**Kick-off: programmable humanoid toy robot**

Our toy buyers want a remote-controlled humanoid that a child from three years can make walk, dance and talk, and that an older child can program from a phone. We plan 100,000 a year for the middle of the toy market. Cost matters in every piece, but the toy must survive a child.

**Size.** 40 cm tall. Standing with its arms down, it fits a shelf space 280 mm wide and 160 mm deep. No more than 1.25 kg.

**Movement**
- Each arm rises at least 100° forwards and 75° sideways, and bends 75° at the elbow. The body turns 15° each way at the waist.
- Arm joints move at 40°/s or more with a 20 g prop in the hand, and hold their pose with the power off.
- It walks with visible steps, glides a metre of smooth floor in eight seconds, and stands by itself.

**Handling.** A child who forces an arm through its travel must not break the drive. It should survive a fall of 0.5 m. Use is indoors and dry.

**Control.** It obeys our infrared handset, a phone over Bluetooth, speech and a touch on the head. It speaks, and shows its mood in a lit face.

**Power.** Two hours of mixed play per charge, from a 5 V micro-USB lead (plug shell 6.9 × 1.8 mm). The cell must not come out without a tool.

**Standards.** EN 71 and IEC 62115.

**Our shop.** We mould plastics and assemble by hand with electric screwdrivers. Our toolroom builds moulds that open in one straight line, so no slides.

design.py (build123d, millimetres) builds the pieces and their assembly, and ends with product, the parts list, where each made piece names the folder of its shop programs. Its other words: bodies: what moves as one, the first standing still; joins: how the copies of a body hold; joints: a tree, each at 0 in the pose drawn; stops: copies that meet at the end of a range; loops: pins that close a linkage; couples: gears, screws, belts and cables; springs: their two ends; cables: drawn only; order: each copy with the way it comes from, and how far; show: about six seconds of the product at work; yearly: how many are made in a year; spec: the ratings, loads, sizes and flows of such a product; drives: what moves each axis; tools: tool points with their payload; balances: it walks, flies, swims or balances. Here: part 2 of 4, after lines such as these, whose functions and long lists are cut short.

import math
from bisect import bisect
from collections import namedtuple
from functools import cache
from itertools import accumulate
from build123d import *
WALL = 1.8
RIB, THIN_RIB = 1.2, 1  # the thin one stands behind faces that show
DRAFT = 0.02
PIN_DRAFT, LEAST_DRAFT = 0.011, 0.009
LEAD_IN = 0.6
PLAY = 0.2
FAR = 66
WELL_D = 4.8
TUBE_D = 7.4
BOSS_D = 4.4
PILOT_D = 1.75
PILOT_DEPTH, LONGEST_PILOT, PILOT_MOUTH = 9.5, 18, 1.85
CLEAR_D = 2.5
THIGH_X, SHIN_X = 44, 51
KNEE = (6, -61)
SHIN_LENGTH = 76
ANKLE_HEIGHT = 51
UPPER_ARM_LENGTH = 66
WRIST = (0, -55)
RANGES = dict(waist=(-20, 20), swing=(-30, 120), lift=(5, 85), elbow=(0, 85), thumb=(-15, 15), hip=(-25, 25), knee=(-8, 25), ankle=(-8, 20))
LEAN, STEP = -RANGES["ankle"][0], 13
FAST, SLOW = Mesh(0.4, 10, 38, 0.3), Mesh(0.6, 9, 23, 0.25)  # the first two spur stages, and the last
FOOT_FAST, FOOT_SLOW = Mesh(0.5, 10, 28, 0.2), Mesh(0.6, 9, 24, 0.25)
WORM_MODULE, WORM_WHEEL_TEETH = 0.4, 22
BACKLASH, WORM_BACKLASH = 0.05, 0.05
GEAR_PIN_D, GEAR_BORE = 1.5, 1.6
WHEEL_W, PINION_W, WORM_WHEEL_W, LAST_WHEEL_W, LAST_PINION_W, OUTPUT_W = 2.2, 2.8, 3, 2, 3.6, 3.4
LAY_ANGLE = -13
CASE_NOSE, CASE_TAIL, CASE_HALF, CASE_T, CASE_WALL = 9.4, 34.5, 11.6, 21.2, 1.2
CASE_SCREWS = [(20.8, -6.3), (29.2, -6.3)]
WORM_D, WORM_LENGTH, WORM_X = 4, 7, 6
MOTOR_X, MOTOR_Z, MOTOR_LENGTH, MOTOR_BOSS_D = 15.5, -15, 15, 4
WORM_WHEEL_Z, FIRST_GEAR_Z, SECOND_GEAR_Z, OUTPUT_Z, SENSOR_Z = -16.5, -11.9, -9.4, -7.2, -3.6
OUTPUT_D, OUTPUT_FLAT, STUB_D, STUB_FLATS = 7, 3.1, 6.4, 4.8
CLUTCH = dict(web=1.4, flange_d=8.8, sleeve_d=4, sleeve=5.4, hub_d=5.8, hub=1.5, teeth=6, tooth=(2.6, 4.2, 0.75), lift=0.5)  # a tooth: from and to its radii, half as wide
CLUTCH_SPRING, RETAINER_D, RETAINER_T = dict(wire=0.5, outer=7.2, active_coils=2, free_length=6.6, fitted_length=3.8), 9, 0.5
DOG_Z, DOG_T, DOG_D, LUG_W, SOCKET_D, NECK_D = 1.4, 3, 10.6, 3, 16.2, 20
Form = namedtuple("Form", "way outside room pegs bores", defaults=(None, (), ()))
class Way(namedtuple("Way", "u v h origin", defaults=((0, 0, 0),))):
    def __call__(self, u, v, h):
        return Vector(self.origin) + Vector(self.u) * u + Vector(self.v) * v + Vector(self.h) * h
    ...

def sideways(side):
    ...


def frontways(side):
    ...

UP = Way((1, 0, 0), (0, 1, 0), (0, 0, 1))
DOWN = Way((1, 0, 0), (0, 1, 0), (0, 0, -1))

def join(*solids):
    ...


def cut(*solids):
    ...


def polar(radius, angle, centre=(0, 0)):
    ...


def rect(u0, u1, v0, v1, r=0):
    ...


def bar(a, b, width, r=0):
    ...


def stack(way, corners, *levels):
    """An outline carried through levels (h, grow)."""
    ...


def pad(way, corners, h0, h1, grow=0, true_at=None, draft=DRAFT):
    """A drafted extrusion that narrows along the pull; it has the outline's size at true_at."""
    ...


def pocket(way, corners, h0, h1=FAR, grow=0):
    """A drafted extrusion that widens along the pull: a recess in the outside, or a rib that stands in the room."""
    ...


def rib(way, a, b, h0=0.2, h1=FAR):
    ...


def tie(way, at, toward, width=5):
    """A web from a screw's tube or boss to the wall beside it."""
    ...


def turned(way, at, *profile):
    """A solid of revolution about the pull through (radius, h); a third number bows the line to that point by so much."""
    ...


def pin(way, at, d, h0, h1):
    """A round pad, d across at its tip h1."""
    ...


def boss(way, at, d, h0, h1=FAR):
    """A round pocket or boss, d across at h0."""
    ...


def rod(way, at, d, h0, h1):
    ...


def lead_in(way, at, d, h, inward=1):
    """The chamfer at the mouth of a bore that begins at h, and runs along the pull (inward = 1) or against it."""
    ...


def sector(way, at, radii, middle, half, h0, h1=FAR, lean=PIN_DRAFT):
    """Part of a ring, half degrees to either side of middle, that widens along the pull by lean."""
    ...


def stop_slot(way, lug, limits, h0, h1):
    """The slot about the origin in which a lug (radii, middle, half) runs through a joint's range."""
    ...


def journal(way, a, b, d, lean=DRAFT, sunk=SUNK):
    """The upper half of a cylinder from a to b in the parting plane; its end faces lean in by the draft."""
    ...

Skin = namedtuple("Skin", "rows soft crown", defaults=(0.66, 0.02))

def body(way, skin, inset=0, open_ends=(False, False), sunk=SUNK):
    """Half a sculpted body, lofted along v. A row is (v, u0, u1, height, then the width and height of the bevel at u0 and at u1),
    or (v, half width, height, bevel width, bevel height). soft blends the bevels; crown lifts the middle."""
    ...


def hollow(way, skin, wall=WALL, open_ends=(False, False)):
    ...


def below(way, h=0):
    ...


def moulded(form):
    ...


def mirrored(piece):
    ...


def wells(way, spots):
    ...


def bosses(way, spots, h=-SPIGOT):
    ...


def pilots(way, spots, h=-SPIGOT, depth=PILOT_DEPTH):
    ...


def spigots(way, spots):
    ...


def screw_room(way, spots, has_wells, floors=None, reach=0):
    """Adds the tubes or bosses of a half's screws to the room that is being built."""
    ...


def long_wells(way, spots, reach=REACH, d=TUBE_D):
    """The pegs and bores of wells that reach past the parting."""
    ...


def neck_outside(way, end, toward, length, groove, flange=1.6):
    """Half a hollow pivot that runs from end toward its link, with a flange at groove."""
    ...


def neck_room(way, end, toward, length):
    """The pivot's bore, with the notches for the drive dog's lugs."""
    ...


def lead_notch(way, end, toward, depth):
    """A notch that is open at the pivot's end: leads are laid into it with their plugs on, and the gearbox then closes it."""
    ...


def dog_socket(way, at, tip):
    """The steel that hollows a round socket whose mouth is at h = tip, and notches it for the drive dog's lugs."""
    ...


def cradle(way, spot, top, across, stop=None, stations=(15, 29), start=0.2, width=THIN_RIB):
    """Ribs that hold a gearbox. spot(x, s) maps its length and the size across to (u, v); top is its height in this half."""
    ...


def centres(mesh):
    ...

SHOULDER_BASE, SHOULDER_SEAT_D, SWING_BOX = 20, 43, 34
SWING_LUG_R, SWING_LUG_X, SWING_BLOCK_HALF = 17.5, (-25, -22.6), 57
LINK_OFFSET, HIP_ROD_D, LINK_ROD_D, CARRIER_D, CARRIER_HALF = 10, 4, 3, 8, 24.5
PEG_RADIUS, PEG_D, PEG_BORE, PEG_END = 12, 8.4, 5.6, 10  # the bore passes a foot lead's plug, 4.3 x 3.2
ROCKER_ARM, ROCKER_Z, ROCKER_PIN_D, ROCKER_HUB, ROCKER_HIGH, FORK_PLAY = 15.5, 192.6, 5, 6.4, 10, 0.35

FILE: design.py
@cache
def hip_rocker_form():
    """A rigid H on a web. It alone keeps both thighs from folding the same way, and its pin is held at both ends, by the carrier and by the pelvis."""
    r, tip, bead = ROCKER_PIN_D / 2, ROCKER_ARM + 1.5, PEG_D / 2 + FORK_PLAY + 1
    near, far = bead + 0.5, bead + 3.9
    with BuildPart() as rocker:
        join(pad(UP, rect(-tip, tip, -far, far, 1.5), 0, ROCKER_HIGH, draft=PIN_DRAFT))
        cut(*(pocket(UP, rect(s * 1.9, s * 25, -near, near, 1.5), 1.5, 11) for s in (1, -1)), pocket(UP, rect(-8.5, 8.5, -far - 1, far + 1), ROCKER_HUB, 11))
        join(pin(UP, (0, 0), 2 * r + 4, 1, ROCKER_HUB - 0.05), *(pin(UP, (x * ROCKER_ARM, y * bead), 1.95, 1, ROCKER_HIGH - 0.1) for x in (1, -1) for y in (1, -1)))
    return Form(UP, rocker.part, turned(UP, (0, 0), (r + 0.6, -0.1), (r + 0.14, 0.4), (r + 0.07, 7)))


def make_hip_rocker():
    return moulded(hip_rocker_form())


# ---------------------------------------------------------------- shoulder; the origin is where the swing and lift axes cross, x runs outward
BALL = Skin(((-SHOULDER_BASE, -20, 20.5, 20.5, 11, 10, 11, 10), (-12, -21.5, 23, 23.5, 11, 10, 12, 11), (0, -22, 24, 25.5, 11, 9, 12, 10), (10, -20, 22, 24.5, 10, 7, 11, 8),
             (17, -15, 17, 21.5, 8, 5, 9, 5), (21, -9, 11, 18, 5, 3, 5, 3), (22.5, -4, 6, 15, 2.5, 2, 2.5, 2)), crown=0.06)
GUARD = [(-17, 14, 1), (-14, 24, 6), (-4, 27.3, 12), (17.5, 26.5, 4.4), (17.5, 14, 1)]
GUARD_HALF, SLOT_HALF = 10.5, 15.8
ARM_SLOT = [(-17.6, -40), (40, -40), (40, 14.5), (17, 17.2, 4), (-17.6, 17.2, 15)]
SHOULDER_SCREWS = [(12.6, 21.9)]
BALL_DIMPLES = [((5, 14), 8), ((9.5, 8), 5)]
LIFT_BOX_Y, LIFT_PIVOT_D = 11.6, 19.4


@cache
def shoulder_form(side):
    way, rear = frontways(side), side > 0
    neck = ((-SWING_BOX, 0), 0)
    with BuildPart() as outside:
        join(body(way.along_u(), BALL))
        cut(*(boss(way, at, d, 12, 30) - body(way.along_u(), BALL, 0.5, sunk=1) for at, d in BALL_DIMPLES))
        join(stack(way, GUARD, (-1.5, 0.05), (GUARD_HALF - 2, -0.3), (GUARD_HALF, -1.5)))
        join(*neck_outside(way, *neck, SWING_BOX - SHOULDER_BASE + 1, SWING_BOX - SHOULDER_BASE - 2.6))
        if not rear:
            join(journal(way, *((x, 0) for x in SWING_LUG_X), 2 * SWING_LUG_R, sunk=1.3) & pad(way, rect(-30, -20, -SWING_LUG_R - 2, 0), -3, SWING_LUG_R + 2, true_at=NECK_D / 2 + 4))
        cut(below(way), *(wells(way, SHOULDER_SCREWS) if rear else ()))
    with BuildPart() as room:
        join(hollow(way.along_u(), BALL))
        join(pad(way, GUARD, -0.8, GUARD_HALF - 2.2, -1.7), pad(way, ARM_SLOT, -0.6, SLOT_HALF, true_at=SLOT_HALF))
        screw_room(way, SHOULDER_SCREWS, rear)
        cut(boss(way, (0, 0), LIFT_PIVOT_D - 0.1, LIFT_BOX_Y + 0.3), boss(way, (0, 0), LIFT_PIVOT_D + 1.6, SLOT_HALF))
        join(pin(way, (0, 0), SOCKET_D - 0.8, 8, 22.2), *(dog_socket(way, (0, 0), LIFT_BOX_Y + 0.3) if rear else ()))
        join(*neck_room(way, *neck, SWING_BOX - SHOULDER_BASE + 4), *([lead_notch(way, *neck, 8.8)] if rear else []))
    return Form(way, outside.part, room.part, () if rear else spigots(way, SHOULDER_SCREWS))


def make_left_shoulder_front():
    return moulded(shoulder_form(-1))


def make_left_shoulder_rear():
    return moulded(shoulder_form(1))


def make_right_shoulder_front():
    return mirrored(make_left_shoulder_front())


def make_right_shoulder_rear():
    return mirrored(make_left_shoulder_rear())


# ---------------------------------------------------------------- upper arm; it hangs along -z from the lift axis
ELBOW = (0, -UPPER_ARM_LENGTH)
UPPER_ARM = Skin(((-81, -4, 4, 15.5, 1, 1, 1, 1), (-78.5, -9, 9, 16, 1.5, 1.5, 1.5, 1.5), (-73, -13.6, 13.6, 16, 2, 2, 2, 2), (-66, -15.4, 15.4, 16, 2.5, 2.5, 2.5, 2.5), (-48, -15.5, 15.5, 16.3, 5, 5, 5, 5),
                  (-24, -15.5, 15.5, 16.3, 5, 5, 5, 5), (-10, -15.5, 15.5, 16.2, 3, 3, 3, 3), (0, -15.5, 15.5, 16, 2, 2, 2, 2), (8, -15.4, 15.4, 13.8, 2, 2, 2, 2), (13, -15.2, 15.2, 9.2, 2, 2, 2, 2), (15.5, -15, 15, 4, 1.5, 1.5, 1.5, 1.5)), 0.3, 0.01)
ARM_WALL = 1.6
UPPER_ARM_SCREWS, UPPER_ARM_FLOORS, BARREL_SEAM = [(-4, -45)], (14.8,), rect(-20, 20, -24.5, -23.5)
ELBOW_MOUTH = [(22, -90), (22, -76), (12.3, -70.5), (12.3, -66), (0, -53.8), (-25, -54.6), (-25, -90)]
ELBOW_BOX_X, ELBOW_PIVOT_D, ELBOW_PIVOT_END = 9.9, 9, 19.5


@cache
def upper_arm_form(side):
    way, inner = sideways(side), side < 0
    with BuildPart() as outside:
        join(body(way, UPPER_ARM))
        cut(pocket(way, BARREL_SEAM, -1, 20) - body(way, UPPER_ARM, 0.4, sunk=1.5))
        join(turned(way, ELBOW, (ELBOW_PIVOT_D / 2, 15), (ELBOW_PIVOT_D / 2 - 0.05, ELBOW_PIVOT_END - 0.5), (ELBOW_PIVOT_D / 2 - 0.5, ELBOW_PIVOT_END)))
        cut(below(way), boss(way, ELBOW, ELBOW_PIVOT_D - 3.2, 16.2, 21), *(wells(way, UPPER_ARM_SCREWS) if inner else ()))
    with BuildPart() as room:
        join(hollow(way, UPPER_ARM, ARM_WALL))
        cut(*cradle(way, lambda x, t: (LIFT_BOX_Y + t, -x), CASE_HALF, (-CASE_T, 0, 6, 6), (-16.5,), width=RIB))
        screw_room(way, UPPER_ARM_SCREWS, inner, UPPER_ARM_FLOORS)
        join(pad(way, ELBOW_MOUTH, -0.6, CASE_T - ELBOW_BOX_X + 0.5, true_at=12), pad(way, rect(-14, -11.2, -32, -12), -0.5, 2.8))
        if inner:
            join(pad(way, rect(-13.2, -9.2, -4, 9, 1.5), 8, 18), pad(way, rect(-25, 3, -90, ELBOW[1] + 1), 8, CASE_T - ELBOW_BOX_X + 2.2))
        else:
            cut(boss(way, ELBOW, LIFT_PIVOT_D, ELBOW_BOX_X + 0.3))
            join(*dog_socket(way, ELBOW, ELBOW_BOX_X + 0.3))
        join(journal(way, (-18, 0), (18, 0), LIFT_PIVOT_D + 2 * PLAY, sunk=0.5))
    return Form(way, outside.part, room.part, () if inner else spigots(way, UPPER_ARM_SCREWS))


def make_left_upper_arm_inner():
    return moulded(upper_arm_form(-1))


def make_left_upper_arm_outer():
    return moulded(upper_arm_form(1))


def make_right_upper_arm_inner():
    return mirrored(make_left_upper_arm_inner())


def make_right_upper_arm_outer():
    return mirrored(make_left_upper_arm_outer())


# ---------------------------------------------------------------- forearm; it hangs along -z from the elbow axis
FOREARM = Skin(((WRIST[1], -16.5, 16.5, 15.5, 6, 6, 6, 6), (-47, -19.5, 19.5, 19, 7, 7, 7, 7), (-33, -22.5, 23, 23, 9, 9, 9, 8), (-18, -24, 24, 24.5, 9, 8, 9, 8), (-8, -23, 22.5, 24, 7, 5, 7, 5),
                (2, -19, 18.5, 22.5, 5, 3, 4, 3), (10, -13, 13, 21.5, 3, 2, 3, 2), (14.5, -5, 5, 21, 1.5, 1.5, 1.5, 1.5)), 0.55, 0.04)
FOREARM_SCREWS, FOREARM_FLOORS = [(-16, -19), (-13.5, -44), (13.5, -44)], (LONGEST_PILOT, 15.8, 15.8)
ELBOW_CAP_D, ELBOW_CAP_TOP, CHEEK = 25, 25, 16.7
FOREARM_MOUTH = [(24, 30), (24, 2.4), (16.2, 2.4), (16.2, -5, 6), (9, -16.3, 8), (-2, -16.3, 8), (-45, -13.4), (-45, 30)]
FOREARM_DIMPLES = [((3, -27), 7), ((6, -19.5), 4)]
WRIST_HALF = (9, 6)


def ring_cap(way, at, d, top, ring, foot):
    """A round boss with a bevelled rim and a grooved ring in its face."""
    return turned(way, at, (d / 2 + DRAFT * (top - 3.5 - foot), foot), (d / 2, top - 3.5), (d / 2 - 1.1, top - 1.5), (d / 2 - 3, top - 0.2), (ring / 2 + 1.1, top), (ring / 2 + 0.5, top - 0.8),
                  (ring / 2 - 0.3, top - 0.8), (ring / 2 - 0.9, top))


@cache
def forearm_form(side):
    way, inner = sideways(side), side < 0
    with BuildPart() as outside:
        join(body(way, FOREARM))
        cut(turned(way, (0, 0), (ELBOW_CAP_D / 2 + 0.8, ELBOW_CAP_TOP - 4), (ELBOW_CAP_D / 2 + 4, ELBOW_CAP_TOP + 1)))
        join(ring_cap(way, (0, 0), ELBOW_CAP_D, ELBOW_CAP_TOP, 12, 18))
        cut(below(way), *(wells(way, FOREARM_SCREWS) if inner else [boss(way, at, d, 15, 30) - body(way, FOREARM, 0.5, sunk=1) for at, d in FOREARM_DIMPLES]))
    with BuildPart() as room:
        join(hollow(way, FOREARM))
        join(pad(way, FOREARM_MOUTH, -0.6, CHEEK, true_at=CHEEK))
        cut(turned(way, (0, 0), (ELBOW_CAP_D / 2 + 1.6, ELBOW_CAP_TOP - 5.7), (ELBOW_CAP_D / 2 + 6, ELBOW_CAP_TOP + 1)))
        join(turned(way, (0, 0), (ELBOW_CAP_D / 2 - 1.6, 17), (ELBOW_CAP_D / 2 - 1.8, ELBOW_CAP_TOP - 3.7), (ELBOW_CAP_D / 2 - 3.4, ELBOW_CAP_TOP - 2.1)))
        cut(boss(way, (0, 0), ELBOW_PIVOT_D + 3.2, CHEEK - 0.4))
        cut(*cradle(way, lambda x, t: (t, -x), CASE_T - ELBOW_BOX_X if inner else ELBOW_BOX_X, (-CASE_HALF, CASE_HALF, 2.5, 2.5), (-7, 7), (24.5, 31)))
        cut(rib(way, (-CASE_HALF - 0.4, -16.5), (-26, -15.6)), pad(way, bar(FOREARM_SCREWS[0], (-15.8, -16.1), 6 if inner else 3.6), 0.3, FAR, draft=-PIN_DRAFT))
        join(pad(way, rect(-2, 2, -33, -19), -0.5, CASE_T - ELBOW_BOX_X + 2.5))
        screw_room(way, FOREARM_SCREWS, inner, FOREARM_FLOORS)
        join(turned(way, (0, 0), (ELBOW_PIVOT_D / 2 + 0.7, CHEEK - 0.5), (ELBOW_PIVOT_D / 2 + PLAY, CHEEK + 0.1), (ELBOW_PIVOT_D / 2 + PLAY - 0.06, ELBOW_CAP_TOP - 2.2)))
        join(pad(way, rect(WRIST[0] - WRIST_HALF[0], WRIST[0] + WRIST_HALF[0], WRIST[1] - 2, WRIST[1] + 4), -0.4, WRIST_HALF[1] + 0.1, 0.1, 6))
    return Form(way, outside.part, room.part, () if inner else spigots(way, FOREARM_SCREWS))


def make_left_forearm_inner():
    return moulded(forearm_form(-1))


def make_left_forearm_outer():
    return moulded(forearm_form(1))


def make_right_forearm_inner():
    return mirrored(make_left_forearm_inner())


def make_right_forearm_outer():
    return mirrored(make_left_forearm_outer())


# ---------------------------------------------------------------- hand; the origin is the middle of the wrist, the palm faces -x
HAND_BACK = Skin(((-32, 17, 10, 2, 2), (-29.5, 18.7, 11.5, 3, 3), (-24, 19, 12.5, 3.5, 3.5), (-14, 19, 13.5, 4, 4), (-5, 17, 13.5, 4.5, 4.5), (-0.2, 14.5, 12, 4.5, 4.5)), 0.4, 0.03)
HAND_END, KNUCKLE_VISOR = -27, 7.7
PALM = Skin(((HAND_END, 18.5, 3.6, 2, 1.5), (-24, 19, 5, 2.5, 2), (-14, 19, 9, 4, 3), (-5, 17, 11.5, 4.5, 4), (-0.2, 14.5, 11.5, 4.5, 4)), 0.4)
HAND_SCREWS, HAND_FLOORS = [(-12.5, -19), (12.5, -19)], (11.8, 11.8)
FINGER_PITCH, FINGER_T, FINGER_TILT, FINGER_ROOT = 8.8, 8.5, 54, (-1, -27.2)
FINGER_SEGMENTS, FINGER_TIPS, FINGER_CURL = (12, 9), (10.5, 13, 13, 10.5), (30, 0, -46)
FINGER_TAB = dict(half=7, ear=9.5, t=3, neck=2.1, length=4)
THUMB_AT, THUMB_SEAT, THUMB_PIN_D, THUMB_HALF = (-2, -7.5), 12.2, 4.6, 4.2
THUMB_BACK = [(-26, 6), (-24, 9), (-15.5, 13), (-14.8, 12.2), (-14, 13.1), (-3, 11.5), (3.5, 6.5), (4.6, 3)]
THUMB_UNDER = [(-30, 4.5), (-25.5, 4), (-22, 2), (-14, 5), (-10, 4.4), (-8, 0), (9, 0)]


@cache
def hand_form(side):
    way, palm = sideways(side), side < 0
    skin, (half, high) = PALM if palm else HAND_BACK, WRIST_HALF
    with BuildPart() as outside:
        join(body(way, skin))
        join(pad(way, rect(-half, half, -1, 3), -1.5, high, true_at=6), pad(way, rect(-half - 2, half + 2, WALL + 0.35, WALL + 2), -1.2, high + 2))
        if palm:
            join(pin(way, THUMB_AT, 11, 5, THUMB_SEAT), *(pin(way, polar(8.5, 270 + s * 54, THUMB_AT), 2.2, 5, THUMB_SEAT + 2) for s in (1, -1)))
            cut(*wells(way, HAND_SCREWS))
        else:
            join(*(body(way, skin, -1, sunk=1) & pad(way, rect(y - 2.2, y + 2.2, -27, -18, 1.6), 5, 20, true_at=13) for y in (FINGER_PITCH * (k - 1.5) for k in range(4))))
        cut(below(way))
    with BuildPart() as room:
        join(hollow(way, skin, 1.6))
        if not palm:
            cut(rib(way, (-22, HAND_END + 0.8), (22, HAND_END + 0.8), 0))
            join(pad(way, rect(-25, 25, -40, HAND_END), -0.5, KNUCKLE_VISOR, true_at=KNUCKLE_VISOR))
        join(pad(way, rect(-half + 1.6, half - 1.6, -4, 6), -0.6, high - 1.6))
        screw_room(way, HAND_SCREWS, palm, HAND_FLOORS)
        if palm:
            cut(boss(way, THUMB_AT, 9, THUMB_SEAT - 3.6))
            join(pin(way, THUMB_AT, THUMB_PIN_D + 0.4, 5, THUMB_SEAT + 1))
        else:
            join(pad(way, rect(-FINGER_TAB["half"], FINGER_TAB["half"], -30, -24), -0.4, FINGER_TAB["t"] + 0.1, 0.1, 3))
    return Form(way, outside.part, room.part, () if palm else spigots(way, HAND_SCREWS))


def make_left_hand_back():
    return moulded(hand_form(1))


def make_left_palm():
    return moulded(hand_form(-1))


def make_right_hand_back():
    return mirrored(make_left_hand_back())


def make_right_palm():
    return mirrored(make_left_palm())


def arch(way, spine, half, bevel, floor, middle=0):
    """A bevelled bar whose back follows spine, a list of (v, h) with v rising, and whose flanks run down to floor."""
    sections, top = [], max(h for v, h in spine)
    for u, drop in ((-half, bevel), (bevel - half, 0), (half - bevel, 0), (half, bevel)) if bevel else ((-half, 0), (half, 0)):
        spots = [(spine[0][0] - 0.05 * (spine[0][1] - drop - floor), floor), *((v, h - drop) for v, h in spine), (spine[-1][0] + 0.05 * (spine[-1][1] - drop - floor), floor)]
        sections.append(Wire.make_polygon([way(middle + u - math.copysign(DRAFT, u) * (h - top / 2), v, h) for v, h in spots]))
    return Solid.make_loft(sections, ruled=True)


def on_finger(segment, s, t):
    """A point s along one of a finger's three segments and t above its underside."""
    start = list(accumulate(zip(FINGER_SEGMENTS, FINGER_CURL), lambda at, step: polar(*step, at), initial=(0, 0)))[segment]
    return polar(t, 90 + FINGER_CURL[segment], polar(s, FINGER_CURL[segment], start))


def on_tab(s, t):
    return polar(t, 90 + FINGER_TILT, polar(-s, FINGER_TILT))


def knuckles(t, notch=0):
    """The two knuckles at height t, each with a notch across it."""
    spots = []
    for k in (1, 2):
        s = -t * math.tan(math.radians((FINGER_CURL[k - 1] - FINGER_CURL[k]) / 2))
        v, h = on_finger(k, s, t)
        spots += [on_finger(k - 1, FINGER_SEGMENTS[k - 1] - s - notch, t), (v, h - notch), on_finger(k, s + notch, t)] if notch else [(v, h)]
    return spots


@cache
def fingers_form():
    way, tab, top = Way((0, 1, 0), (1, 0, 0), (0, 0, 1)), FINGER_TAB, FINGER_TAB["t"] + 1
    fingers = [(FINGER_PITCH * (k - 1.5), tip) for k, tip in enumerate(FINGER_TIPS)]
    with BuildPart() as outside:
        join(*(arch(way, [on_finger(0, 5.6, FINGER_T), *knuckles(FINGER_T, 0.8), on_finger(2, tip - 2.8, FINGER_T)], FINGER_PITCH / 2 + 0.3, 1.5, -9, y) for y, tip in fingers))
        join(arch(way, [on_tab(tab["length"], top), on_tab(-6.5, top)], tab["half"], 0, -8.5), arch(way, [on_tab(tab["length"] + 0.1, top - 0.1), on_tab(tab["neck"] + 0.3, top - 0.1)], tab["ear"], 0, -8))
    with BuildPart() as room:
        join(arch(way, [(-12, on_tab(tab["length"], top - 1)[1]), on_tab(tab["length"], top - 1), on_tab(tab["length"] - 0.5, 1.05), on_tab(-0.5, 1.05), on_finger(0, 2.5, 0), *knuckles(0), on_finger(2, 20, 0)], 24, 0, -12))
        join(*(arch(way, [on_finger(0, 6.2, FINGER_T - 2.2), *knuckles(FINGER_T - 2.2), on_finger(2, tip - 4, FINGER_T - 2.2)], FINGER_PITCH / 2 - 1.3, 0.6, -11, y) for y, tip in fingers))
        join(*(arch(way, [on_finger(2, tip, -1), on_finger(2, tip + 0.6, FINGER_T - 1)], FINGER_PITCH / 2 + 0.6 if tip == max(FINGER_TIPS) else FINGER_PITCH / 2, 0, -10, y + math.copysign(0.5, y)) for y, tip in fingers))
    return Form(UP, outside.part, room.part)


def make_fingers():
    return moulded(fingers_form())


@cache
def thumb_form():
    way = Way((0, 1, 0), (1, 0, 0), (0, 0, 1))
    with BuildPart() as outside:
        join(arch(way, THUMB_BACK, THUMB_HALF, 1.4, -1))
    with BuildPart() as room:
        join(arch(way, THUMB_UNDER, 9, 0, -3), arch(way, [(-22.5, 7.4), (-14.8, 10.6), (-4, 9.6)], THUMB_HALF - 1.5, 0.6, -2))
        cut(boss(UP, (0, 0), THUMB_PIN_D, -5, 1) & below(UP))
        join(pin(UP, (0, 0), PILOT_D - 0.1, -5.5, 6.5))
    return Form(UP, outside.part, room.part, (boss(UP, (0, 0), THUMB_PIN_D, -5, 0) - pin(UP, (0, 0), PILOT_D + 0.05, -6, 1),))


def make_thumb():
    return moulded(thumb_form())


# ---------------------------------------------------------------- thigh; it hangs from the hip axis
THIGH_SIDE = ((-62, -30.5, 22.5), (-50, -31.5, 23.5), (-35, -30.5, 23), (-15, -25.5, 21), (0, -20, 19.3), (9, -17, 17), (15.5, -11, 11), (19, -3.5, 3.5))
THIGH_INNER = Skin(tuple((*row, h, a, b, 5, 4) if k < 6 else (*row, h, 1.5, 2, 1.5, 2) for k, (row, (h, a, b)) in enumerate(zip(THIGH_SIDE, ((19, 9, 6), (20, 10, 7), (20.5, 10, 7), (19.8, 7, 5), (19.2, 3, 3), (19.2, 2, 2), (19.2, 0, 0), (19, 0, 0))))), 0.2, 0.005)
THIGH_OUTER = Skin(tuple((*row, h, a, b, c, d) for row, (h, a, b, c, d) in zip(THIGH_SIDE, ((29.5, 11, 11, 2.5, 2.5), (29, 12, 12, 4, 4), (26, 12, 11, 8, 7), (22.5, 8, 9, 6, 7), (19.8, 5, 8, 5, 7), (18.3, 4, 7, 4, 7), (16.5, 3, 5.5, 3, 5.5), (12, 1.5, 2, 1.5, 2)))), 0.2, 0.005)
THIGH_HEM = [(-45, -60.3), (-4, -59), (12, -58), (30, -51), (30, -90), (-45, -90)]
KNEE_CAP_D, KNEE_CAP_TOP, KNEE_CHEEK, AXLE_D = 27, 28, 19.8, 8
KNEE_LUG = ((7.2, 10), 280, 40)  # a stop lug's radii, direction and half span
KNEE_LUG_TIES = (5.3, 12.4)  # two ribs tie the lug to the axle and the cap's rim
HAMSTRING_NOTCH, KNEECAP_NOTCH, KNEECAP_HALF = rect(16, 30, -62, -47), rect(-40, -24, -63, -57.8), 11
OUTER_AXLE_D, KNEE_REACH, KNEE_FLOOR = 10.6, 16, 33.2  # the outer axle is a tube round the screw's boss, and ribs join them
HIP_PAD, HIP_PAD_RISE = [(-40, -5), (0, -5), (8, -15), (40, -15), (40, 30), (-40, 30)], 0.7
THIGH_PANEL = Skin(((-42, -13, -4, 30, 2, 2, 2, 2), (-39, -15, -1, 31.5, 3, 3, 3, 3), (-34, -15, 8, 31, 3.5, 3, 3.5, 3), (-28, -15, 11, 30.2, 4, 3, 4, 3), (-5, -14, 11.5, 26, 4, 3, 4, 3), (4, -12, 10.5, 24, 4, 3, 4, 3), (8.5, -6.5, 6, 21, 2.5, 2, 2.5, 2)), 0.5, 0.03)
PANEL_SCREW, PANEL_SEAT, PANEL_PEG = (1, -28), 26.6, (5, -11)
THIGH_SCREWS, THIGH_FLOORS = [(-6, -15)], (18,)
THIGH_RIB_REACH = 1.5  # a rib runs from the hip's boss through the screw's, and half as far again
HIP_ROD_HALF, LINK_ROD_HALF, RETAINER_X, HIP_GROOVE_D, CLIP_T = 66.6, 57.5, 64.4, 3.2, 0.6
HIP_GROOVE, HIP_ROD_POINT = (RETAINER_X + PLAY, RETAINER_X + PLAY + CLIP_T + 0.1), 0.4

@cache
def thigh_form(side):
    way, inner = sideways(side), side < 0
    skin, shift = THIGH_INNER if inner else THIGH_OUTER, side * (SHIN_X - THIGH_X)
    top, cheek, peg = KNEE_CAP_TOP + shift, KNEE_CHEEK + shift, (0, PEG_RADIUS)
    with BuildPart() as outside:
        join(body(way, skin))
        join(body(way, skin, -HIP_PAD_RISE, sunk=1.5) & stack(way, HIP_PAD, (-3, 0), (9, -0.3), (11.5, -1.2), (12.5, -3)))
        cut(pocket(way, THIGH_HEM, cheek))
        join(ring_cap(way, KNEE, KNEE_CAP_D, top, 12.5, cheek - 1), pin(way, KNEE, KNEE_CAP_D - 5, -1, cheek))
        if inner:
            join(turned(way, peg, (PEG_D / 2 + 0.13, 15), (PEG_D / 2 - 0.04, THIGH_X - PEG_END - LEAD_IN), (PEG_D / 2 - LEAD_IN, THIGH_X - PEG_END)))
            cut(lead_in(way, (0, 0), HIP_ROD_D + 0.15, 19.2, -1))
        else:
            join(pin(way, (0, 0), 9, 18.5, RETAINER_X - THIGH_X))
            cut(rod(way, PANEL_SCREW, PILOT_D, PANEL_SEAT - 8.5, FAR), rod(way, PANEL_PEG, 2.6, 17, FAR))
            cut(boss(way, PANEL_SCREW, TUBE_D + 0.4, PANEL_SEAT - 1.6), *wells(way, THIGH_SCREWS))
        cut(below(way))
    with BuildPart() as room:
        join(hollow(way, skin, WALL, (True, False)))
        join(pad(way, THIGH_HEM, -0.5, cheek + 0.05, 0.05, cheek), pin(way, KNEE, KNEE_CAP_D + 0.6, -0.3, cheek + 0.1))
        join(turned(way, KNEE, (KNEE_CAP_D / 2 - 1.6, cheek - 2), (KNEE_CAP_D / 2 - 1.8, top - 3.8), (KNEE_CAP_D / 2 - 3.5, top - 2.2)))
        if inner:
            cut(boss(way, KNEE, AXLE_D - 0.3, 0.1), boss(way, KNEE, AXLE_D + 3.4, cheek - 0.1))
        else:
            r, tip = OUTER_AXLE_D / 2, cheek - 4.4
            cut(turned(way, KNEE, (r - 0.4, tip), (r - 0.05, tip + 0.4), (r + 0.03, cheek - 0.1), (r + 0.8, cheek - 0.1), (r + 1, top)) - pin(way, KNEE, 2 * r - 3.2, tip - 1, top + 1))
            cut(*(rib(way, polar(r - 1, angle, KNEE), polar(r - 1, angle + 180, KNEE), KNEE_REACH + 0.6, top - 0.5) for angle in (45, 135)))
        join(pad(way, KNEECAP_NOTCH, -0.2, KNEECAP_HALF + shift))
        cut(boss(way, (0, 0), HIP_ROD_D + 3.2, 9 if inner else 13.5))
        if inner:
            cut(rib(way, (0, 0), [THIGH_RIB_REACH * c for c in THIGH_SCREWS[0]], 9.6))
        cut(sector(way, KNEE, *KNEE_LUG, cheek - 3.8, top))
        cut(*(rib(way, *(polar(r, KNEE_LUG[1] + s * (KNEE_LUG[2] - 8), KNEE) for r in KNEE_LUG_TIES), cheek + 0.3, top) for s in (1, -1)))
        screw_room(way, THIGH_SCREWS, not inner, THIGH_FLOORS)
        if inner:
            rod_lug = ((LINK_OFFSET - LINK_ROD_D / 2, LINK_OFFSET + LINK_ROD_D / 2), 0, math.degrees(math.asin(LINK_ROD_D / 2 / LINK_OFFSET)))
            cut(sector(way, (0, 0), (LINK_OFFSET - 3.5, LINK_OFFSET + 3.5), 0, RANGES["hip"][1] + 23, 13, 22))
            join(pin(way, peg, PEG_BORE, 12, THIGH_X - PEG_END + 1), stop_slot(way, rod_lug, RANGES["hip"], 12, 22))
        else:
            join(pad(way, HAMSTRING_NOTCH, -0.4, 2 * shift))
            cut(boss(way, PANEL_SCREW, BOSS_D, PANEL_SEAT - 10), boss(way, PANEL_PEG, 5.4, 15.6), boss(way, PANEL_SCREW, TUBE_D + 3.4, PANEL_SEAT - 3.2))
            screw_room(way, [KNEE], False, [KNEE_FLOOR], KNEE_REACH)
            join(lead_in(way, (0, 0), HIP_ROD_D + 0.15, 13.5))
        join(pin(way, (0, 0), HIP_ROD_D + 0.15, 5, 22))
    tubes, bores = long_wells(way, [KNEE], KNEE_REACH, AXLE_D - 0.3)
    return Form(way, outside.part, room.part, *((spigots(way, THIGH_SCREWS) + tubes, bores) if inner else ()))


def make_left_thigh_inner():
    return moulded(thigh_form(-1))


def make_left_thigh_outer():
    return moulded(thigh_form(1))


def make_right_thigh_inner():
    return mirrored(make_left_thigh_inner())


def make_right_thigh_outer():
    return mirrored(make_left_thigh_outer())


@cache
def thigh_panel_form():
    way = sideways(1)
    with BuildPart() as outside:
        join(body(way, THIGH_PANEL))
        cut(below(way, 12), boss(way, PANEL_SCREW, WELL_D, PANEL_SEAT))
    with BuildPart() as room:
        join(hollow(way, THIGH_PANEL, 1.4))
        join(body(way, THIGH_OUTER, -0.15, sunk=0.5))
        cut(boss(way, PANEL_SCREW, TUBE_D - 0.2, PANEL_SEAT - 1.6), boss(way, PANEL_PEG, 2.4, 20))
        join(rod(way, PANEL_SCREW, CLEAR_D, 20, PANEL_SEAT + 0.5))
    return Form(way, outside.part, room.part)


def make_left_thigh_panel():
    return moulded(thigh_panel_form())


def make_right_thigh_panel():
    return mirrored(make_left_thigh_panel())


LINK_LENGTH = math.dist((LINK_OFFSET, 0), polar(LINK_OFFSET, LEAN, KNEE))
LINK_W, LINK_SLOT, LINK_WALL, LINK_PIN_LENGTH, BUSH_D, BUSH_SQUEEZE, BUSH_SEAT = 12, 9.8, 2.1, 30, 7, 0.7, 0.6


@cache
def leg_link_form():
    """With the thigh it makes a parallelogram. Its bush is locked, all but unstrained, in a deep seat between the slot's springy walls. It takes about 75 N along the link to
    ride out: three times what a wheel gives at the end of a stride, and 6 N at the sole for a hand that poses the knee."""
    way, half, seat = sideways(1), BUSH_D / 2 - BUSH_SQUEEZE, (0, -LINK_LENGTH)
    ends = (-LINK_LENGTH - LINK_SLOT - BUSH_D / 2, LINK_SLOT - LINK_LENGTH + BUSH_D / 2)
    with BuildPart() as link:
        join(pin(way, (0, 0), 6.8, 0, LINK_W), pad(way, rect(-1.4, 1.4, ends[1], 0), 0, LINK_W, draft=PIN_DRAFT))
        join(pad(way, rect(-half, half, *ends, 2.2), 0, LINK_W, LINK_WALL, draft=PIN_DRAFT), pin(way, seat, 2 * (half + BUSH_SEAT + LINK_WALL) - 0.3, 0, LINK_W))
        cut(lead_in(way, (0, 0), LINK_ROD_D + 0.2, LINK_W, -1))
    with BuildPart() as room:
        join(pin(way, (0, 0), LINK_ROD_D + 0.1, -1, LINK_W + 0.5), lead_in(way, (0, 0), LINK_ROD_D + 0.4, 0))
        join(pad(way, rect(-half, half, *ends, 2.2), -1, LINK_W + 0.5, true_at=LINK_W / 2, draft=PIN_DRAFT), pin(way, seat, 2 * (half + BUSH_SEAT - PIN_DRAFT * LINK_W / 2), -0.8, LINK_W + 0.3))
    return Form(way, link.part, room.part)


def make_leg_link():
    return moulded(leg_link_form())


@cache
def link_bush_form():
    r, length = BUSH_D / 2, LINK_W - 2 * PLAY
    with BuildPart() as bush:
        join(turned(UP, (0, 0), (r + 0.05, 0), (r - 0.05, length - 0.8), (r - 0.6, length)))
    return Form(UP, bush.part, turned(UP, (0, 0), (LINK_ROD_D / 2 + 0.4, -0.1), (LINK_ROD_D / 2 - 0.01, 0.5), (LINK_ROD_D / 2 - 0.11, length + 0.5)))


def make_link_bush():
    return moulded(link_bush_form())


# ---------------------------------------------------------------- shin; it hangs from the knee axis
ANKLE = (0, -SHIN_LENGTH)
SHIN = Skin(((-73, -41, 26, 32.5, 9, 11, 6, 7), (-66, -38, 29, 32, 9, 11, 8, 9), (-52, -34, 31, 30, 8, 10, 10, 11), (-35, -32, 28, 27, 7, 8, 10, 10), (-20, -32.5, 21.5, 24.5, 6, 7, 7, 7), (-7.5, -34.5, 20, 24.5, 6, 6, 5, 5), (-4.5, -33, 19, 23.5, 6, 6, 5, 5)), 0.22, 0.015)
SHIN_TONGUE = [(-29.5, -9), (-30.6, 3, 20), (-25, 17, 2), (-6, 10), (-6, -9)]
KNEE_HUB = [(-10, -12), (13.5, -12), (13.5, 1.2, 4), (7, 9, 6), (-10, 9, 6)]
TONGUE_HALF, KNEE_WINDOW = 14.5, 7  # the window reaches further down the calf, for the link's slot
SHIN_LUG, LUG_HALF = (-40.5, -66), 11
SHIN_SCREWS, SHIN_FLOORS = [SHIN_LUG, (20.5, -50), (-20.5, 9)], (9.4, LONGEST_PILOT, 13)
CALF_PAD, CALF_PAD_RISE = rect(17, 45, -33, -16), 0.8
SHIN_DIMPLES = [((20.5, -50), 8), ((18.5, -41.5), 4)]
ANKLE_CAP_D, ANKLE_CAP_TOP, ANKLE_CHEEK = 38, 39, 29.3
ANKLE_AXLE_D, ANKLE_CORD, ANKLE_GAP, ANKLE_LUG = 12, 2, 1.5, ((9.8, 12.5), 90, 35)  # an O-ring on each side is squeezed a quarter


@cache
def shin_form(side):
    way, inner = sideways(side), side < 0
    r, top, hub = ANKLE_CAP_D / 2, ANKLE_CAP_TOP, KNEE_CHEEK - 0.3
    with BuildPart() as outside:
        join(body(way, SHIN))
        join(body(way, SHIN, -CALF_PAD_RISE, sunk=1.5) & stack(way, CALF_PAD, (-3, 0), (11, -0.3), (13.5, -1.2), (14.5, -3)))
        cut(turned(way, (0, 0), (KNEE_CAP_D / 2 + 1, hub - 0.3), (KNEE_CAP_D / 2 + 4, hub + 6)), pocket(way, [(8, -4), (24, -14.5), (30, 0)], -3))
        join(pad(way, SHIN_TONGUE, -1.5, TONGUE_HALF), stack(way, KNEE_HUB, (-1.2, 0), (hub - 1, -0.4), (hub, -1.2)))
        join(stack(way, rect(SHIN_LUG[0] - 6.5, SHIN_LUG[0] + 7, SHIN_LUG[1] - 6.8, SHIN_LUG[1] + 6.8, 6), (-1.5, 0), (LUG_HALF - 1, -0.3), (LUG_HALF, -1.2)))
        join(pin(way, ANKLE, ANKLE_CAP_D - 8, ANKLE_CHEEK - 8, ANKLE_CHEEK), turned(way, ANKLE, (r + 0.1, ANKLE_CHEEK - 1), (r, top - 5), (r - 4.5, top - 0.4), (r - 5.5, top), (11, top), (9.5, top - 1.6), (8, top - 1.2), (1, top - 0.3)))
        cut(*(boss(way, at, d, 15, 35) - body(way, SHIN, 0.6, sunk=1) for at, d in SHIN_DIMPLES))
        cut(below(way), *(wells(way, SHIN_SCREWS) if inner else ()))
    with BuildPart() as room:
        join(hollow(way, SHIN, WALL, (True, False)))
        cut(turned(way, (0, 0), (KNEE_CAP_D / 2 + 2, hub - 2), (KNEE_CAP_D / 2 + 6, hub + 6)), pocket(way, [(6.5, -5.2), (26, -18), (30, 0)], -3))
        join(pad(way, SHIN_TONGUE, -0.8, TONGUE_HALF - 1.6, -1.6), pad(way, rect(-26, -5, -14, 0), -0.7, TONGUE_HALF - 1.8), pad(way, [(-8.2, -14), (11.6, -14), (11.6, 0.5, 2), (6, 7.2, 4), (-8.2, 7.2, 4)], -0.6, hub - WALL))
        join(pad(way, rect(-12, -5.5, -3, 6.7), -0.55, TONGUE_HALF - 1.5))
        join(pad(way, [(-12, 3), (-12, 14), (24, 14), (24, -10), (16, -19), (0, -19)], -0.5, KNEE_WINDOW))
        join(pad(way, rect(SHIN_LUG[0] - 4.6, SHIN_LUG[0] + 12, SHIN_LUG[1] - 4.6, SHIN_LUG[1] + 4.6, 4), -0.4, LUG_HALF - 2))
        join(pin(way, ANKLE, ANKLE_CAP_D + 1, -0.3, ANKLE_CHEEK))
        join(turned(way, ANKLE, (r - 1.6, ANKLE_CHEEK - 2), (r - 2, top - 5.8), (r - 5.4, top - 2.9)))
        cut(turned(way, ANKLE, (ANKLE_AXLE_D / 2 - 0.1, ANKLE_CHEEK - 7), (ANKLE_AXLE_D / 2 + 0.1, top)), boss(way, ANKLE, ANKLE_AXLE_D + 2 * ANKLE_CORD + 0.4, ANKLE_CHEEK - 0.3 + ANKLE_GAP))
        cut(sector(way, ANKLE, *ANKLE_LUG, ANKLE_CHEEK - 2.6, top), boss(way, (0, 0), 24, hub - 3.6))
        cut(boss(way, (LINK_OFFSET, 0), 6.6, LINK_W / 2 + PLAY))
        if inner:
            cut(tie(way, SHIN_SCREWS[2], 70))
        screw_room(way, SHIN_SCREWS, inner, SHIN_FLOORS)
        join(stop_slot(way, KNEE_LUG, RANGES["knee"], hub - 4.1, hub + 0.5))
        join(pin(way, ANKLE, ANKLE_AXLE_D - 3.8, ANKLE_CHEEK - 8, top - 2.8), pin(way, (0, 0), (AXLE_D if inner else OUTER_AXLE_D) + 0.3, 10, hub + 1), rod(way, (LINK_OFFSET, 0), LINK_ROD_D + (0.1 if inner else 0.03), 5, LINK_PIN_LENGTH / 2 + 0.1))
    return Form(way, outside.part, room.part, () if inner else spigots(way, SHIN_SCREWS))


def make_left_shin_inner():
    return moulded(shin_form(-1))


def make_left_shin_outer():
    return moulded(shin_form(1))


def make_right_shin_inner():
    return mirrored(make_left_shin_inner())


def make_right_shin_outer():
    return mirrored(make_left_shin_outer())


# ---------------------------------------------------------------- foot; the origin is on the ankle axis. A silver core is the gear case, and a white shoe wraps it.
SOLE_Z = 3 - ANKLE_HEIGHT
FOOT = Skin(((-87, -45, -32, 15, 2, 2, 4, 5), (-84, SOLE_Z, -24, 26, 3, 2, 10, 10), (-77, SOLE_Z, -15.5, 35, 4, 2.5, 17, 14), (-65, SOLE_Z, -8.5, 42, 4, 2.5, 25, 18), (-45, SOLE_Z, -3.8, 45, 4, 2, 31, 19), (-20, SOLE_Z, -1, 44, 3, 1.5, 35, 16),
             (5, SOLE_Z, -1, 41.5, 3, 1.5, 36, 13), (21, SOLE_Z, -2.5, 38, 3, 1.5, 34, 12), (28, SOLE_Z, -9, 34.5, 3, 1.5, 28, 9), (33, SOLE_Z, -29, 29, 3, 1.5, 11, 5), (35, -47, -40, 22, 2, 1.5, 3, 2)), 0.45, 0.02)
SHOE_WALL, CORE_SKIN, CORE_ROOM, CORE_SILL = 1.5, 2, 3.6, 25
FOOT_ROOM = FOOT._replace(rows=tuple((*row[:4], row[4] + 2, *row[5:]) for row in FOOT.rows))
SHOE_MOUTH = [(-64, 20), (-64, -16, 6), (-54, -27, 10), (-38, -24, 10), (-24, -39, 10), (20, -40.5, 10), (29, -34, 4), (50, -34), (50, 20)]
TOE_PLATE = rect(-95, -75, -46.5, -10)
HEEL_SKID = [(23, SOLE_Z + 1), (26, SOLE_Z - 2.2, 2), (34.8, SOLE_Z - 2.2, 1), (34.4, SOLE_Z + 2.5)]
TOE_BEVEL = polar(82.9 + 5, 240)
CORE_ENDS = [rect(-100, -70, -55, 10), rect(21, 50, -56, -36.5, 2), rect(-80, 30, -58, -41)]  # the toe, heel and floor that the shoe closes
SHOE_SCREWS = [(-76.5, -40), (27.5, -42)]
SHOE_PEGS = [(-58, -34.5), (-38, -33)]
CORE_SCREWS = [(-66, -28), (20.5, -19)]
HEEL_VENTS = [rect(8, 12, -35, -27, 1.8), rect(15.5, 19, -35, -26, 1.6)]
WHEEL_D, HUB_D, TYRE_W, AXLE_ROD_D, AXLE_ROD_HALF = 28, 23, 14, 2.5, 31
DRIVE_AXLE, IDLE_AXLE = (8, WHEEL_D / 2 - ANKLE_HEIGHT), (-48, WHEEL_D / 2 - ANKLE_HEIGHT)
TRAIN_ANGLES, TRAIN_MESHES = (146, 180, 200, 110), (FOOT_SLOW, FOOT_FAST, FOOT_FAST, FOOT_FAST)
AXLE_GEAR_W, AXLE_PINION_W, AXLE_HUB = 3.8, 4.4, 7
TRAIN = list(accumulate(zip(map(centres, TRAIN_MESHES), TRAIN_ANGLES), lambda at, step: polar(*step, at), initial=DRIVE_AXLE))
PLATE_X, PLATE_T = 8.6, 1.8
TRAIN_X = [PLATE_X + PLATE_T + 0.4 + 2.6 * k for k in (3, 2, 1, 0)]
PLATE_SCREWS = [(-8, -19), (-28.4, -37.4)]


@cache
def shoe_form(side):
    way, inner = sideways(side), side < 0
    along = way.along_u()
    with BuildPart() as outside:
        join(body(along, FOOT))
        join(body(along, FOOT, -0.9, sunk=1.5) & pad(way, TOE_PLATE, -3, 19))
        join(pad(way, HEEL_SKID, -1.2, 6))
        cut(below(way), pocket(way, bar(polar(35, 150, TOE_BEVEL), polar(70, 150, TOE_BEVEL), 10), -0.01), *(wells(way, SHOE_SCREWS) if inner else ()))
    with BuildPart() as room:
        join(hollow(along, FOOT, SHOE_WALL))
        cut(tie(way, SHOE_SCREWS[1], 270, 5 if inner else RIB), *(turned(way, at, (1.1, 37.6), (1.45, 38.2), (1.55, 47)) for at in SHOE_PEGS))
        screw_room(way, SHOE_SCREWS, inner, [LONGEST_PILOT] * 2)
        join(pad(way, SHOE_MOUTH, -0.6, FAR, true_at=30), *(pad(way, rect(y - 12, y + 12, SOLE_Z - 5, SOLE_Z + 5), -0.5, TYRE_W / 2 + 1.5) for y, z in (DRIVE_AXLE, IDLE_AXLE)))
    return Form(way, outside.part, room.part, () if inner else spigots(way, SHOE_SCREWS))


def make_left_shoe_inner():
    return moulded(shoe_form(-1))


def make_left_shoe_outer():
    return moulded(shoe_form(1))


def make_right_shoe_inner():
    return mirrored(make_left_shoe_inner())


def make_right_shoe_outer():
    return mirrored(make_left_shoe_outer())


@cache
def foot_core_form(side):
    way, inner = sideways(side), side < 0
    along, r, hub = way.along_u(), ANKLE_CAP_D / 2, ANKLE_CHEEK - 0.3
    with BuildPart() as outside:
        join(body(along, FOOT, CORE_SKIN))
        cut(turned(way, (0, 0), (r + 1, hub - 0.5), (r + 5, hub + 8)))
        join(turned(way, (0, 0), (15.5, -1.5), (15, hub - 1), (14, hub)))
        cut(below(way), *(pocket(way, vent, 20) - body(along, FOOT, CORE_SKIN + 0.5, sunk=1) for vent in HEEL_VENTS), *(wells(way, CORE_SCREWS) if inner else ()))
    with BuildPart() as room:
        join(hollow(along, FOOT_ROOM, CORE_ROOM))
        cut(turned(way, (0, 0), (r + 2, hub - 2.2), (r + 7, hub + 8)))
        join(pin(way, (0, 0), 26.6, -0.8, hub - 1.8))
        screw_room(way, CORE_SCREWS, inner, [LONGEST_PILOT] * 2)
        cut(boss(way, (0, 0), ANKLE_AXLE_D + 3.6, hub - 6), boss(way, IDLE_AXLE, AXLE_ROD_D + 3.2, TYRE_W / 2 + 1.3))
        cut(boss(way, DRIVE_AXLE, AXLE_ROD_D + 3.2, TYRE_W / 2 + 1.3 if inner else TRAIN_X[0] + AXLE_HUB + 0.2))
        if inner:
            y, z = TRAIN[-1]
            cut(pocket(way, rect(y - 11.6, y + 11.6, z - 9.1, z + 9.1, 4), 10) - pad(way, rect(y - 10.1, y + 10.1, z - 7.6, z + 7.6, 2.5), 9, 25.1 - PLATE_X, true_at=17) - pad(way, rect(y - 8, y + 8, z - 6, z + 6, 2), 9, FAR, true_at=17)
                - pad(way, rect(y - 5, y + 5, z, z + 12), 8.5, 20))
        else:
            cut(*(boss(way, at, 3.6, x + WHEEL_W + width + 0.15) for at, x, width in zip(TRAIN[1:4], TRAIN_X[1:], (AXLE_PINION_W, PINION_W, PINION_W))), *bosses(way, PLATE_SCREWS, PLATE_X + PLATE_T))
            join(*(pin(way, at, GEAR_PIN_D + 0.02, 12, PLATE_X + 17.2) for at in TRAIN[1:4]), *pilots(way, PLATE_SCREWS, PLATE_X + PLATE_T))
        join(stop_slot(way, ANKLE_LUG, RANGES["ankle"], hub - 2.3, hub + 0.5))
        join(pin(way, (0, 0), ANKLE_AXLE_D + 0.3, 18, hub + 1), *(pin(way, at, AXLE_ROD_D + 0.12, 5, AXLE_ROD_HALF + 0.3) for at in (DRIVE_AXLE, IDLE_AXLE)))
        for corners, top in zip(CORE_ENDS, (FAR - 5, FAR - 5, CORE_SILL)):
            join(pad(way, corners, -0.2 - top / 200, top))
        join(pad(way, rect(-4, 4, 10, 18), -0.3, 3), *(pin(way, at, 3.1, 34, 45) for at in SHOE_PEGS))
    return Form(way, outside.part, room.part, () if inner else spigots(way, CORE_SCREWS))


def make_left_foot_inner():
    return moulded(foot_core_form(-1))


def make_left_foot_outer():
    return moulded(foot_core_form(1))


def make_right_foot_inner():
    return mirrored(make_left_foot_inner())


def make_right_foot_outer():
    return mirrored(make_left_foot_outer())


# ---------------------------------------------------------------- gears
LAY = polar(centres(SLOW), LAY_ANGLE)
WORM_Y = LAY[1] + (WORM_MODULE * WORM_WHEEL_TEETH + WORM_D) / 2
# A motor's ohms, N m an ampere, idle and rated amperes, and the sense resistor (ohms) at whose 0.2 V its bridge limits the current
Motor = namedtuple("Motor", "ohms constant idle amps shunt")
JOINT_MOTOR, FOOT_MOTOR, VOLTS, SENSE_VOLTS = Motor(5.3, 0.0024, 0.04, 0.2, 0.75), Motor(4.6, 0.0036, 0.07, 0.3, 0.43), 3.7, 0.2
PEAK_AMPS = SENSE_VOLTS * (7 / JOINT_MOTOR.shunt + 2 / FOOT_MOTOR.shunt) + 0.45  # with controller, lamps and amplifier
GEARBOX_RATIO, GEARBOX_EFFICIENCY = WORM_WHEEL_TEETH * (FAST.wheel / FAST.pinion) ** 2 * SLOW.wheel / SLOW.pinion, 0.33  # a worm at 0.4, and three spur stages at 0.94
FOOT_RATIO, FOOT_EFFICIENCY = (FOOT_FAST.wheel / FOOT_FAST.pinion) ** 3 * FOOT_SLOW.wheel / FOOT_SLOW.pinion, 0.78
CASE_FLOOR, LID_T, LEAD_CLIP = CASE_WALL - CASE_T, 1.3, (11, 3.5)
CASE = [(-CASE_NOSE, -CASE_HALF + 2, 8.5), (8, -CASE_HALF, 8), (CASE_TAIL, -CASE_HALF, 2), (CASE_TAIL, CASE_HALF, 2), (8, CASE_HALF, 8), (-CASE_NOSE, CASE_HALF - 2, 8.5)]
GEAR_PLATE = [(3.5, -32, 2), (3.5, -26, 2), (-5, -14.5, 3), (-27.5, -17, 3), (-33, -42.8, 3), (-22, -42.8, 3)]


def teeth(module, count, shift, z0, z1, backlash=BACKLASH):
    """An involute spur gear, 20 degrees, with round roots and a tooth on +x."""
    pitch = module * count / 2
    base, root, tip = pitch * math.cos(math.radians(20)), pitch - module * (1.3 - shift), pitch + module * min(1 + shift, 1.1)
    involute = lambda r: math.tan(math.acos(base / r)) - math.acos(base / r)
    half = lambda r: math.degrees((module * (math.pi / 2 + 2 * shift * math.tan(math.radians(20))) - backlash) / (2 * pitch) + involute(pitch) - involute(max(r, base)))
    foot = root + 0.35 * module
    flank, edges = (max(base, foot), (max(base, foot) + tip) / 2, tip), []
    spot = lambda r, angle: (*polar(r, angle), z0)
    for k in range(count):
        middle = 360 * k / count
        edges += [Edge.make_three_point_arc(*(spot(r, middle + s * half(r)) for r in flank)) for s in (-1, 1)]
        edges += [Edge.make_line(spot(foot, middle + s * half(foot)), spot(base, middle + s * half(base))) for s in (-1, 1) if foot < base]
        edges.append(Edge.make_line(spot(tip, middle - half(tip)), spot(tip, middle + half(tip))))
        edges.append(Edge.make_three_point_arc(spot(foot, middle + half(foot)), spot(root, middle + 180 / count), spot(foot, middle + 360 / count - half(foot))))
    return Solid.extrude(Face(Wire(edges)), (0, 0, z1 - z0))


def wheel_teeth(mesh, z0, z1):
    return teeth(mesh.module, mesh.wheel, -mesh.shift, z0, z1)


def pinion_teeth(mesh, z0, z1):
    return teeth(mesh.module, mesh.pinion, mesh.shift, z0, z1)


def meshing(angle, count, direction, other_count):
    """The angle of the gear that lies in that direction and meshes with one of count teeth."""
    return direction + 180 - 180 / other_count - (angle - direction) * count / other_count


def stepped_gear_form(wheel, wheel_width, pinion, pinion_width):
    with BuildPart() as gear:
        join(wheel_teeth(wheel, 0, wheel_width), pinion_teeth(pinion, wheel_width, wheel_width + pinion_width))
        cut(rod(UP, (0, 0), GEAR_BORE, -1, 9))
    return Form(UP, gear.part)


@cache
def compound_gear_form():
    return stepped_gear_form(FOOT_FAST, WHEEL_W, FOOT_FAST, PINION_W)


def make_compound_gear():
    return moulded(compound_gear_form())


@cache
def foot_last_gear_form():
    return stepped_gear_form(FOOT_FAST, WHEEL_W, FOOT_SLOW, AXLE_PINION_W)


def make_foot_last_gear():
    return moulded(foot_last_gear_form())


@cache
def last_gear_form():
    return stepped_gear_form(FAST, LAST_WHEEL_W, SLOW, LAST_PINION_W)


def make_last_gear():
    return moulded(last_gear_form())


@cache
def worm_wheel_form():
    with BuildPart() as gear:
        join(teeth(WORM_MODULE, WORM_WHEEL_TEETH, 0, 0, WORM_WHEEL_W, WORM_BACKLASH), pinion_teeth(FAST, WORM_WHEEL_W, SECOND_GEAR_Z - WORM_WHEEL_Z - 0.1))
        cut(rod(UP, (0, 0), GEAR_BORE, -1, 9))
    return Form(UP, gear.part)


def make_worm_wheel():
    return moulded(worm_wheel_form())


# The first spur gear is the slip clutch. Its spring presses the wheel's notches on to the 45 degree teeth under the pinion's flange, with 3 N seated and 3.5 N lifted.
# It ratchets at 0.0185 N m, which is 0.2 N m at the joint: above the 0.15 that the motor gives, and half of what the last teeth bear.
# The angle sensor lies beyond it, on the shaft that is keyed to the limb, so a slip loses no position.
def clutch_teeth(h, grow=0):
    r0, r1, half = CLUTCH["tooth"]
    levels = (h + 0.1, grow + 0.1), (h - CLUTCH["lift"] - grow, -CLUTCH["lift"])
    return [stack(UP, bar(polar(r0, angle), polar(r1, angle), 2 * half), *levels) for angle in range(0, 360, 360 // CLUTCH["teeth"])]


@cache
def clutch_wheel_form():
    with BuildPart() as outside:
        join(wheel_teeth(FAST, 0, WHEEL_W), boss(UP, (0, 0), CLUTCH["hub_d"], -CLUTCH["hub"], 0.5))
        cut(boss(UP, (0, 0), CLUTCH["flange_d"] + 1, CLUTCH["web"], 3), *clutch_teeth(CLUTCH["web"], 0.03))
        cut(rod(UP, (0, 0), CLUTCH["sleeve_d"] + 0.15, -3, 3))
    return Form(UP, outside.part)


def make_clutch_wheel():
    return moulded(clutch_wheel_form())


@cache
def clutch_pinion_form():
    """z = 0 is the underside of its flange."""
    r, flange, end = CLUTCH["sleeve_d"] / 2, WHEEL_W - CLUTCH["web"], -CLUTCH["web"] - CLUTCH["sleeve"]
    with BuildPart() as gear:
        join(rod(UP, (0, 0), CLUTCH["flange_d"], 0, flange), pinion_teeth(FAST, flange, OUTPUT_Z - 0.1 - FIRST_GEAR_Z - CLUTCH["web"]))
        join(turned(UP, (0, 0), (r - 0.3, end), (r, end + 0.4), (r + 0.04, 0.2)), *clutch_teeth(0))
        cut(rod(UP, (0, 0), GEAR_BORE, -9, 9))
    return Form(UP, gear.part)


def make_clutch_pinion():
    return moulded(clutch_pinion_form())


def make_clutch_spring():
    with BuildPart() as spring:
        join(rod(UP, (0, 0), CLUTCH_SPRING["outer"], 0, CLUTCH_SPRING["fitted_length"]))
        cut(rod(UP, (0, 0), CLUTCH_SPRING["outer"] - 2 * CLUTCH_SPRING["wire"], -1, 9))
    return spring.part


def stub_flats(h, across):
    return [pad(UP, rect(-5, 5, s * across / 2, s * 5), h, h + 6, draft=0) for s in (1, -1)]


@cache
def output_gear_form():
    shoulder = DOG_Z - OUTPUT_Z
    with BuildPart() as gear:
        join(wheel_teeth(SLOW, 0, OUTPUT_W))
        join(turned(UP, (0, 0), (OUTPUT_D / 2, OUTPUT_W), (OUTPUT_D / 2 - 0.04, shoulder - 0.2), (OUTPUT_D / 2 - 0.2, shoulder)) - pocket(UP, rect(OUTPUT_FLAT, 5, -4, 4), OUTPUT_W))
        join(turned(UP, (0, 0), (STUB_D / 2, shoulder), (STUB_D / 2, shoulder + DOG_T - 0.3), (STUB_D / 2 - 0.3, shoulder + DOG_T)))
        cut(*stub_flats(shoulder, STUB_FLATS), pad(UP, rect(OUTPUT_FLAT - DRAFT * (shoulder - OUTPUT_W), 5, -4, 4), shoulder, shoulder + 6, draft=0), boss(UP, (0, 0), 2.6, 5.6, 14))
    return Form(UP, gear.part, pin(UP, (0, 0), GEAR_BORE - 0.04, -1, CASE_FLOOR + 16.2 - OUTPUT_Z))


def make_output_gear():
    return moulded(output_gear_form())


@cache
def drive_dog_form():
    """Two flats key it to the output, and its lugs to the limb."""
    with BuildPart() as dog:
        join(pin(UP, (0, 0), DOG_D, 0, DOG_T), pad(UP, rect(-9.5, 9.5, -LUG_W / 2, LUG_W / 2), 0, DOG_T, draft=0))
    with BuildPart() as room:
        join(rod(UP, (0, 0), STUB_D - 0.04, -0.1, DOG_T + 1))
        cut(*stub_flats(-1, STUB_FLATS - 0.04))
        join(stack(UP, rect(-2, 2, -STUB_FLATS / 2, STUB_FLATS / 2, 0.5), (-0.2, 0.5), (0.45, -0.15)))
    return Form(UP, dog.part, room.part)


def make_drive_dog():
    return moulded(drive_dog_form())


@cache
def gear_case_form():
    """An open tub that leaves its mould downward; h is measured down from the lid's face. Two forks seat the motor by its bearing bosses, and so set the worm's centre distance."""
    way, floor, axis = DOWN, -CASE_FLOOR, -MOTOR_Z
    front, rear, seat = MOTOR_X - 0.7, MOTOR_X + MOTOR_LENGTH + 0.7, MOTOR_BOSS_D / 2 + 0.02
    with BuildPart() as outside:
        join(pad(way, CASE, LID_T, CASE_T, draft=PIN_DRAFT))
    with BuildPart() as room:
        join(pad(way, CASE, 0, floor, -CASE_WALL + 0.1, LID_T, PIN_DRAFT))
        cut(boss(way, (0, 0), 3.8, 0.1 + CLUTCH["sleeve"] - FIRST_GEAR_Z, 25), boss(way, LAY, 3.8, 0.1 - WORM_WHEEL_Z, 25), *(boss(way, at, BOSS_D, LID_T + 1.8, 25) for at in CASE_SCREWS))
        cut(rib(way, (front, WORM_Y - 3.6), (front, CASE_HALF), axis - 1.2, 25), rib(way, (rear, WORM_Y - 3.1), (rear, WORM_Y + 3.1), axis - 1.2, 25))
        fork = [(WORM_Y - seat - 0.4, axis - 1.3), (WORM_Y - seat, axis - 0.7), (WORM_Y - seat, axis + seat, seat - 0.1), (WORM_Y + seat, axis + seat, seat - 0.1), (WORM_Y + seat, axis - 0.7), (WORM_Y + seat + 0.4, axis - 1.3)]
        join(pad(Way(way.v, way.h, way.u), fork, front - 1, rear + 1, draft=0))
        cut(*(rib(way, (x, y), (x, y - 4), axis - 3, 25) for x, y in ((at[0], WORM_Y - 6.1) for at in CASE_SCREWS)))
        join(rod(way, (0, 0), GEAR_PIN_D + 0.03, 10, floor), rod(way, LAY, GEAR_PIN_D + 0.03, 10, floor), *pilots(way, CASE_SCREWS, LID_T, 14))
        join(pad(way, rect(CASE_TAIL - 2, CASE_TAIL + 1, -2, 2), 0.5, 4.3))
    return Form(way, outside.part, room.part)


def make_gear_case():
    return moulded(gear_case_form())
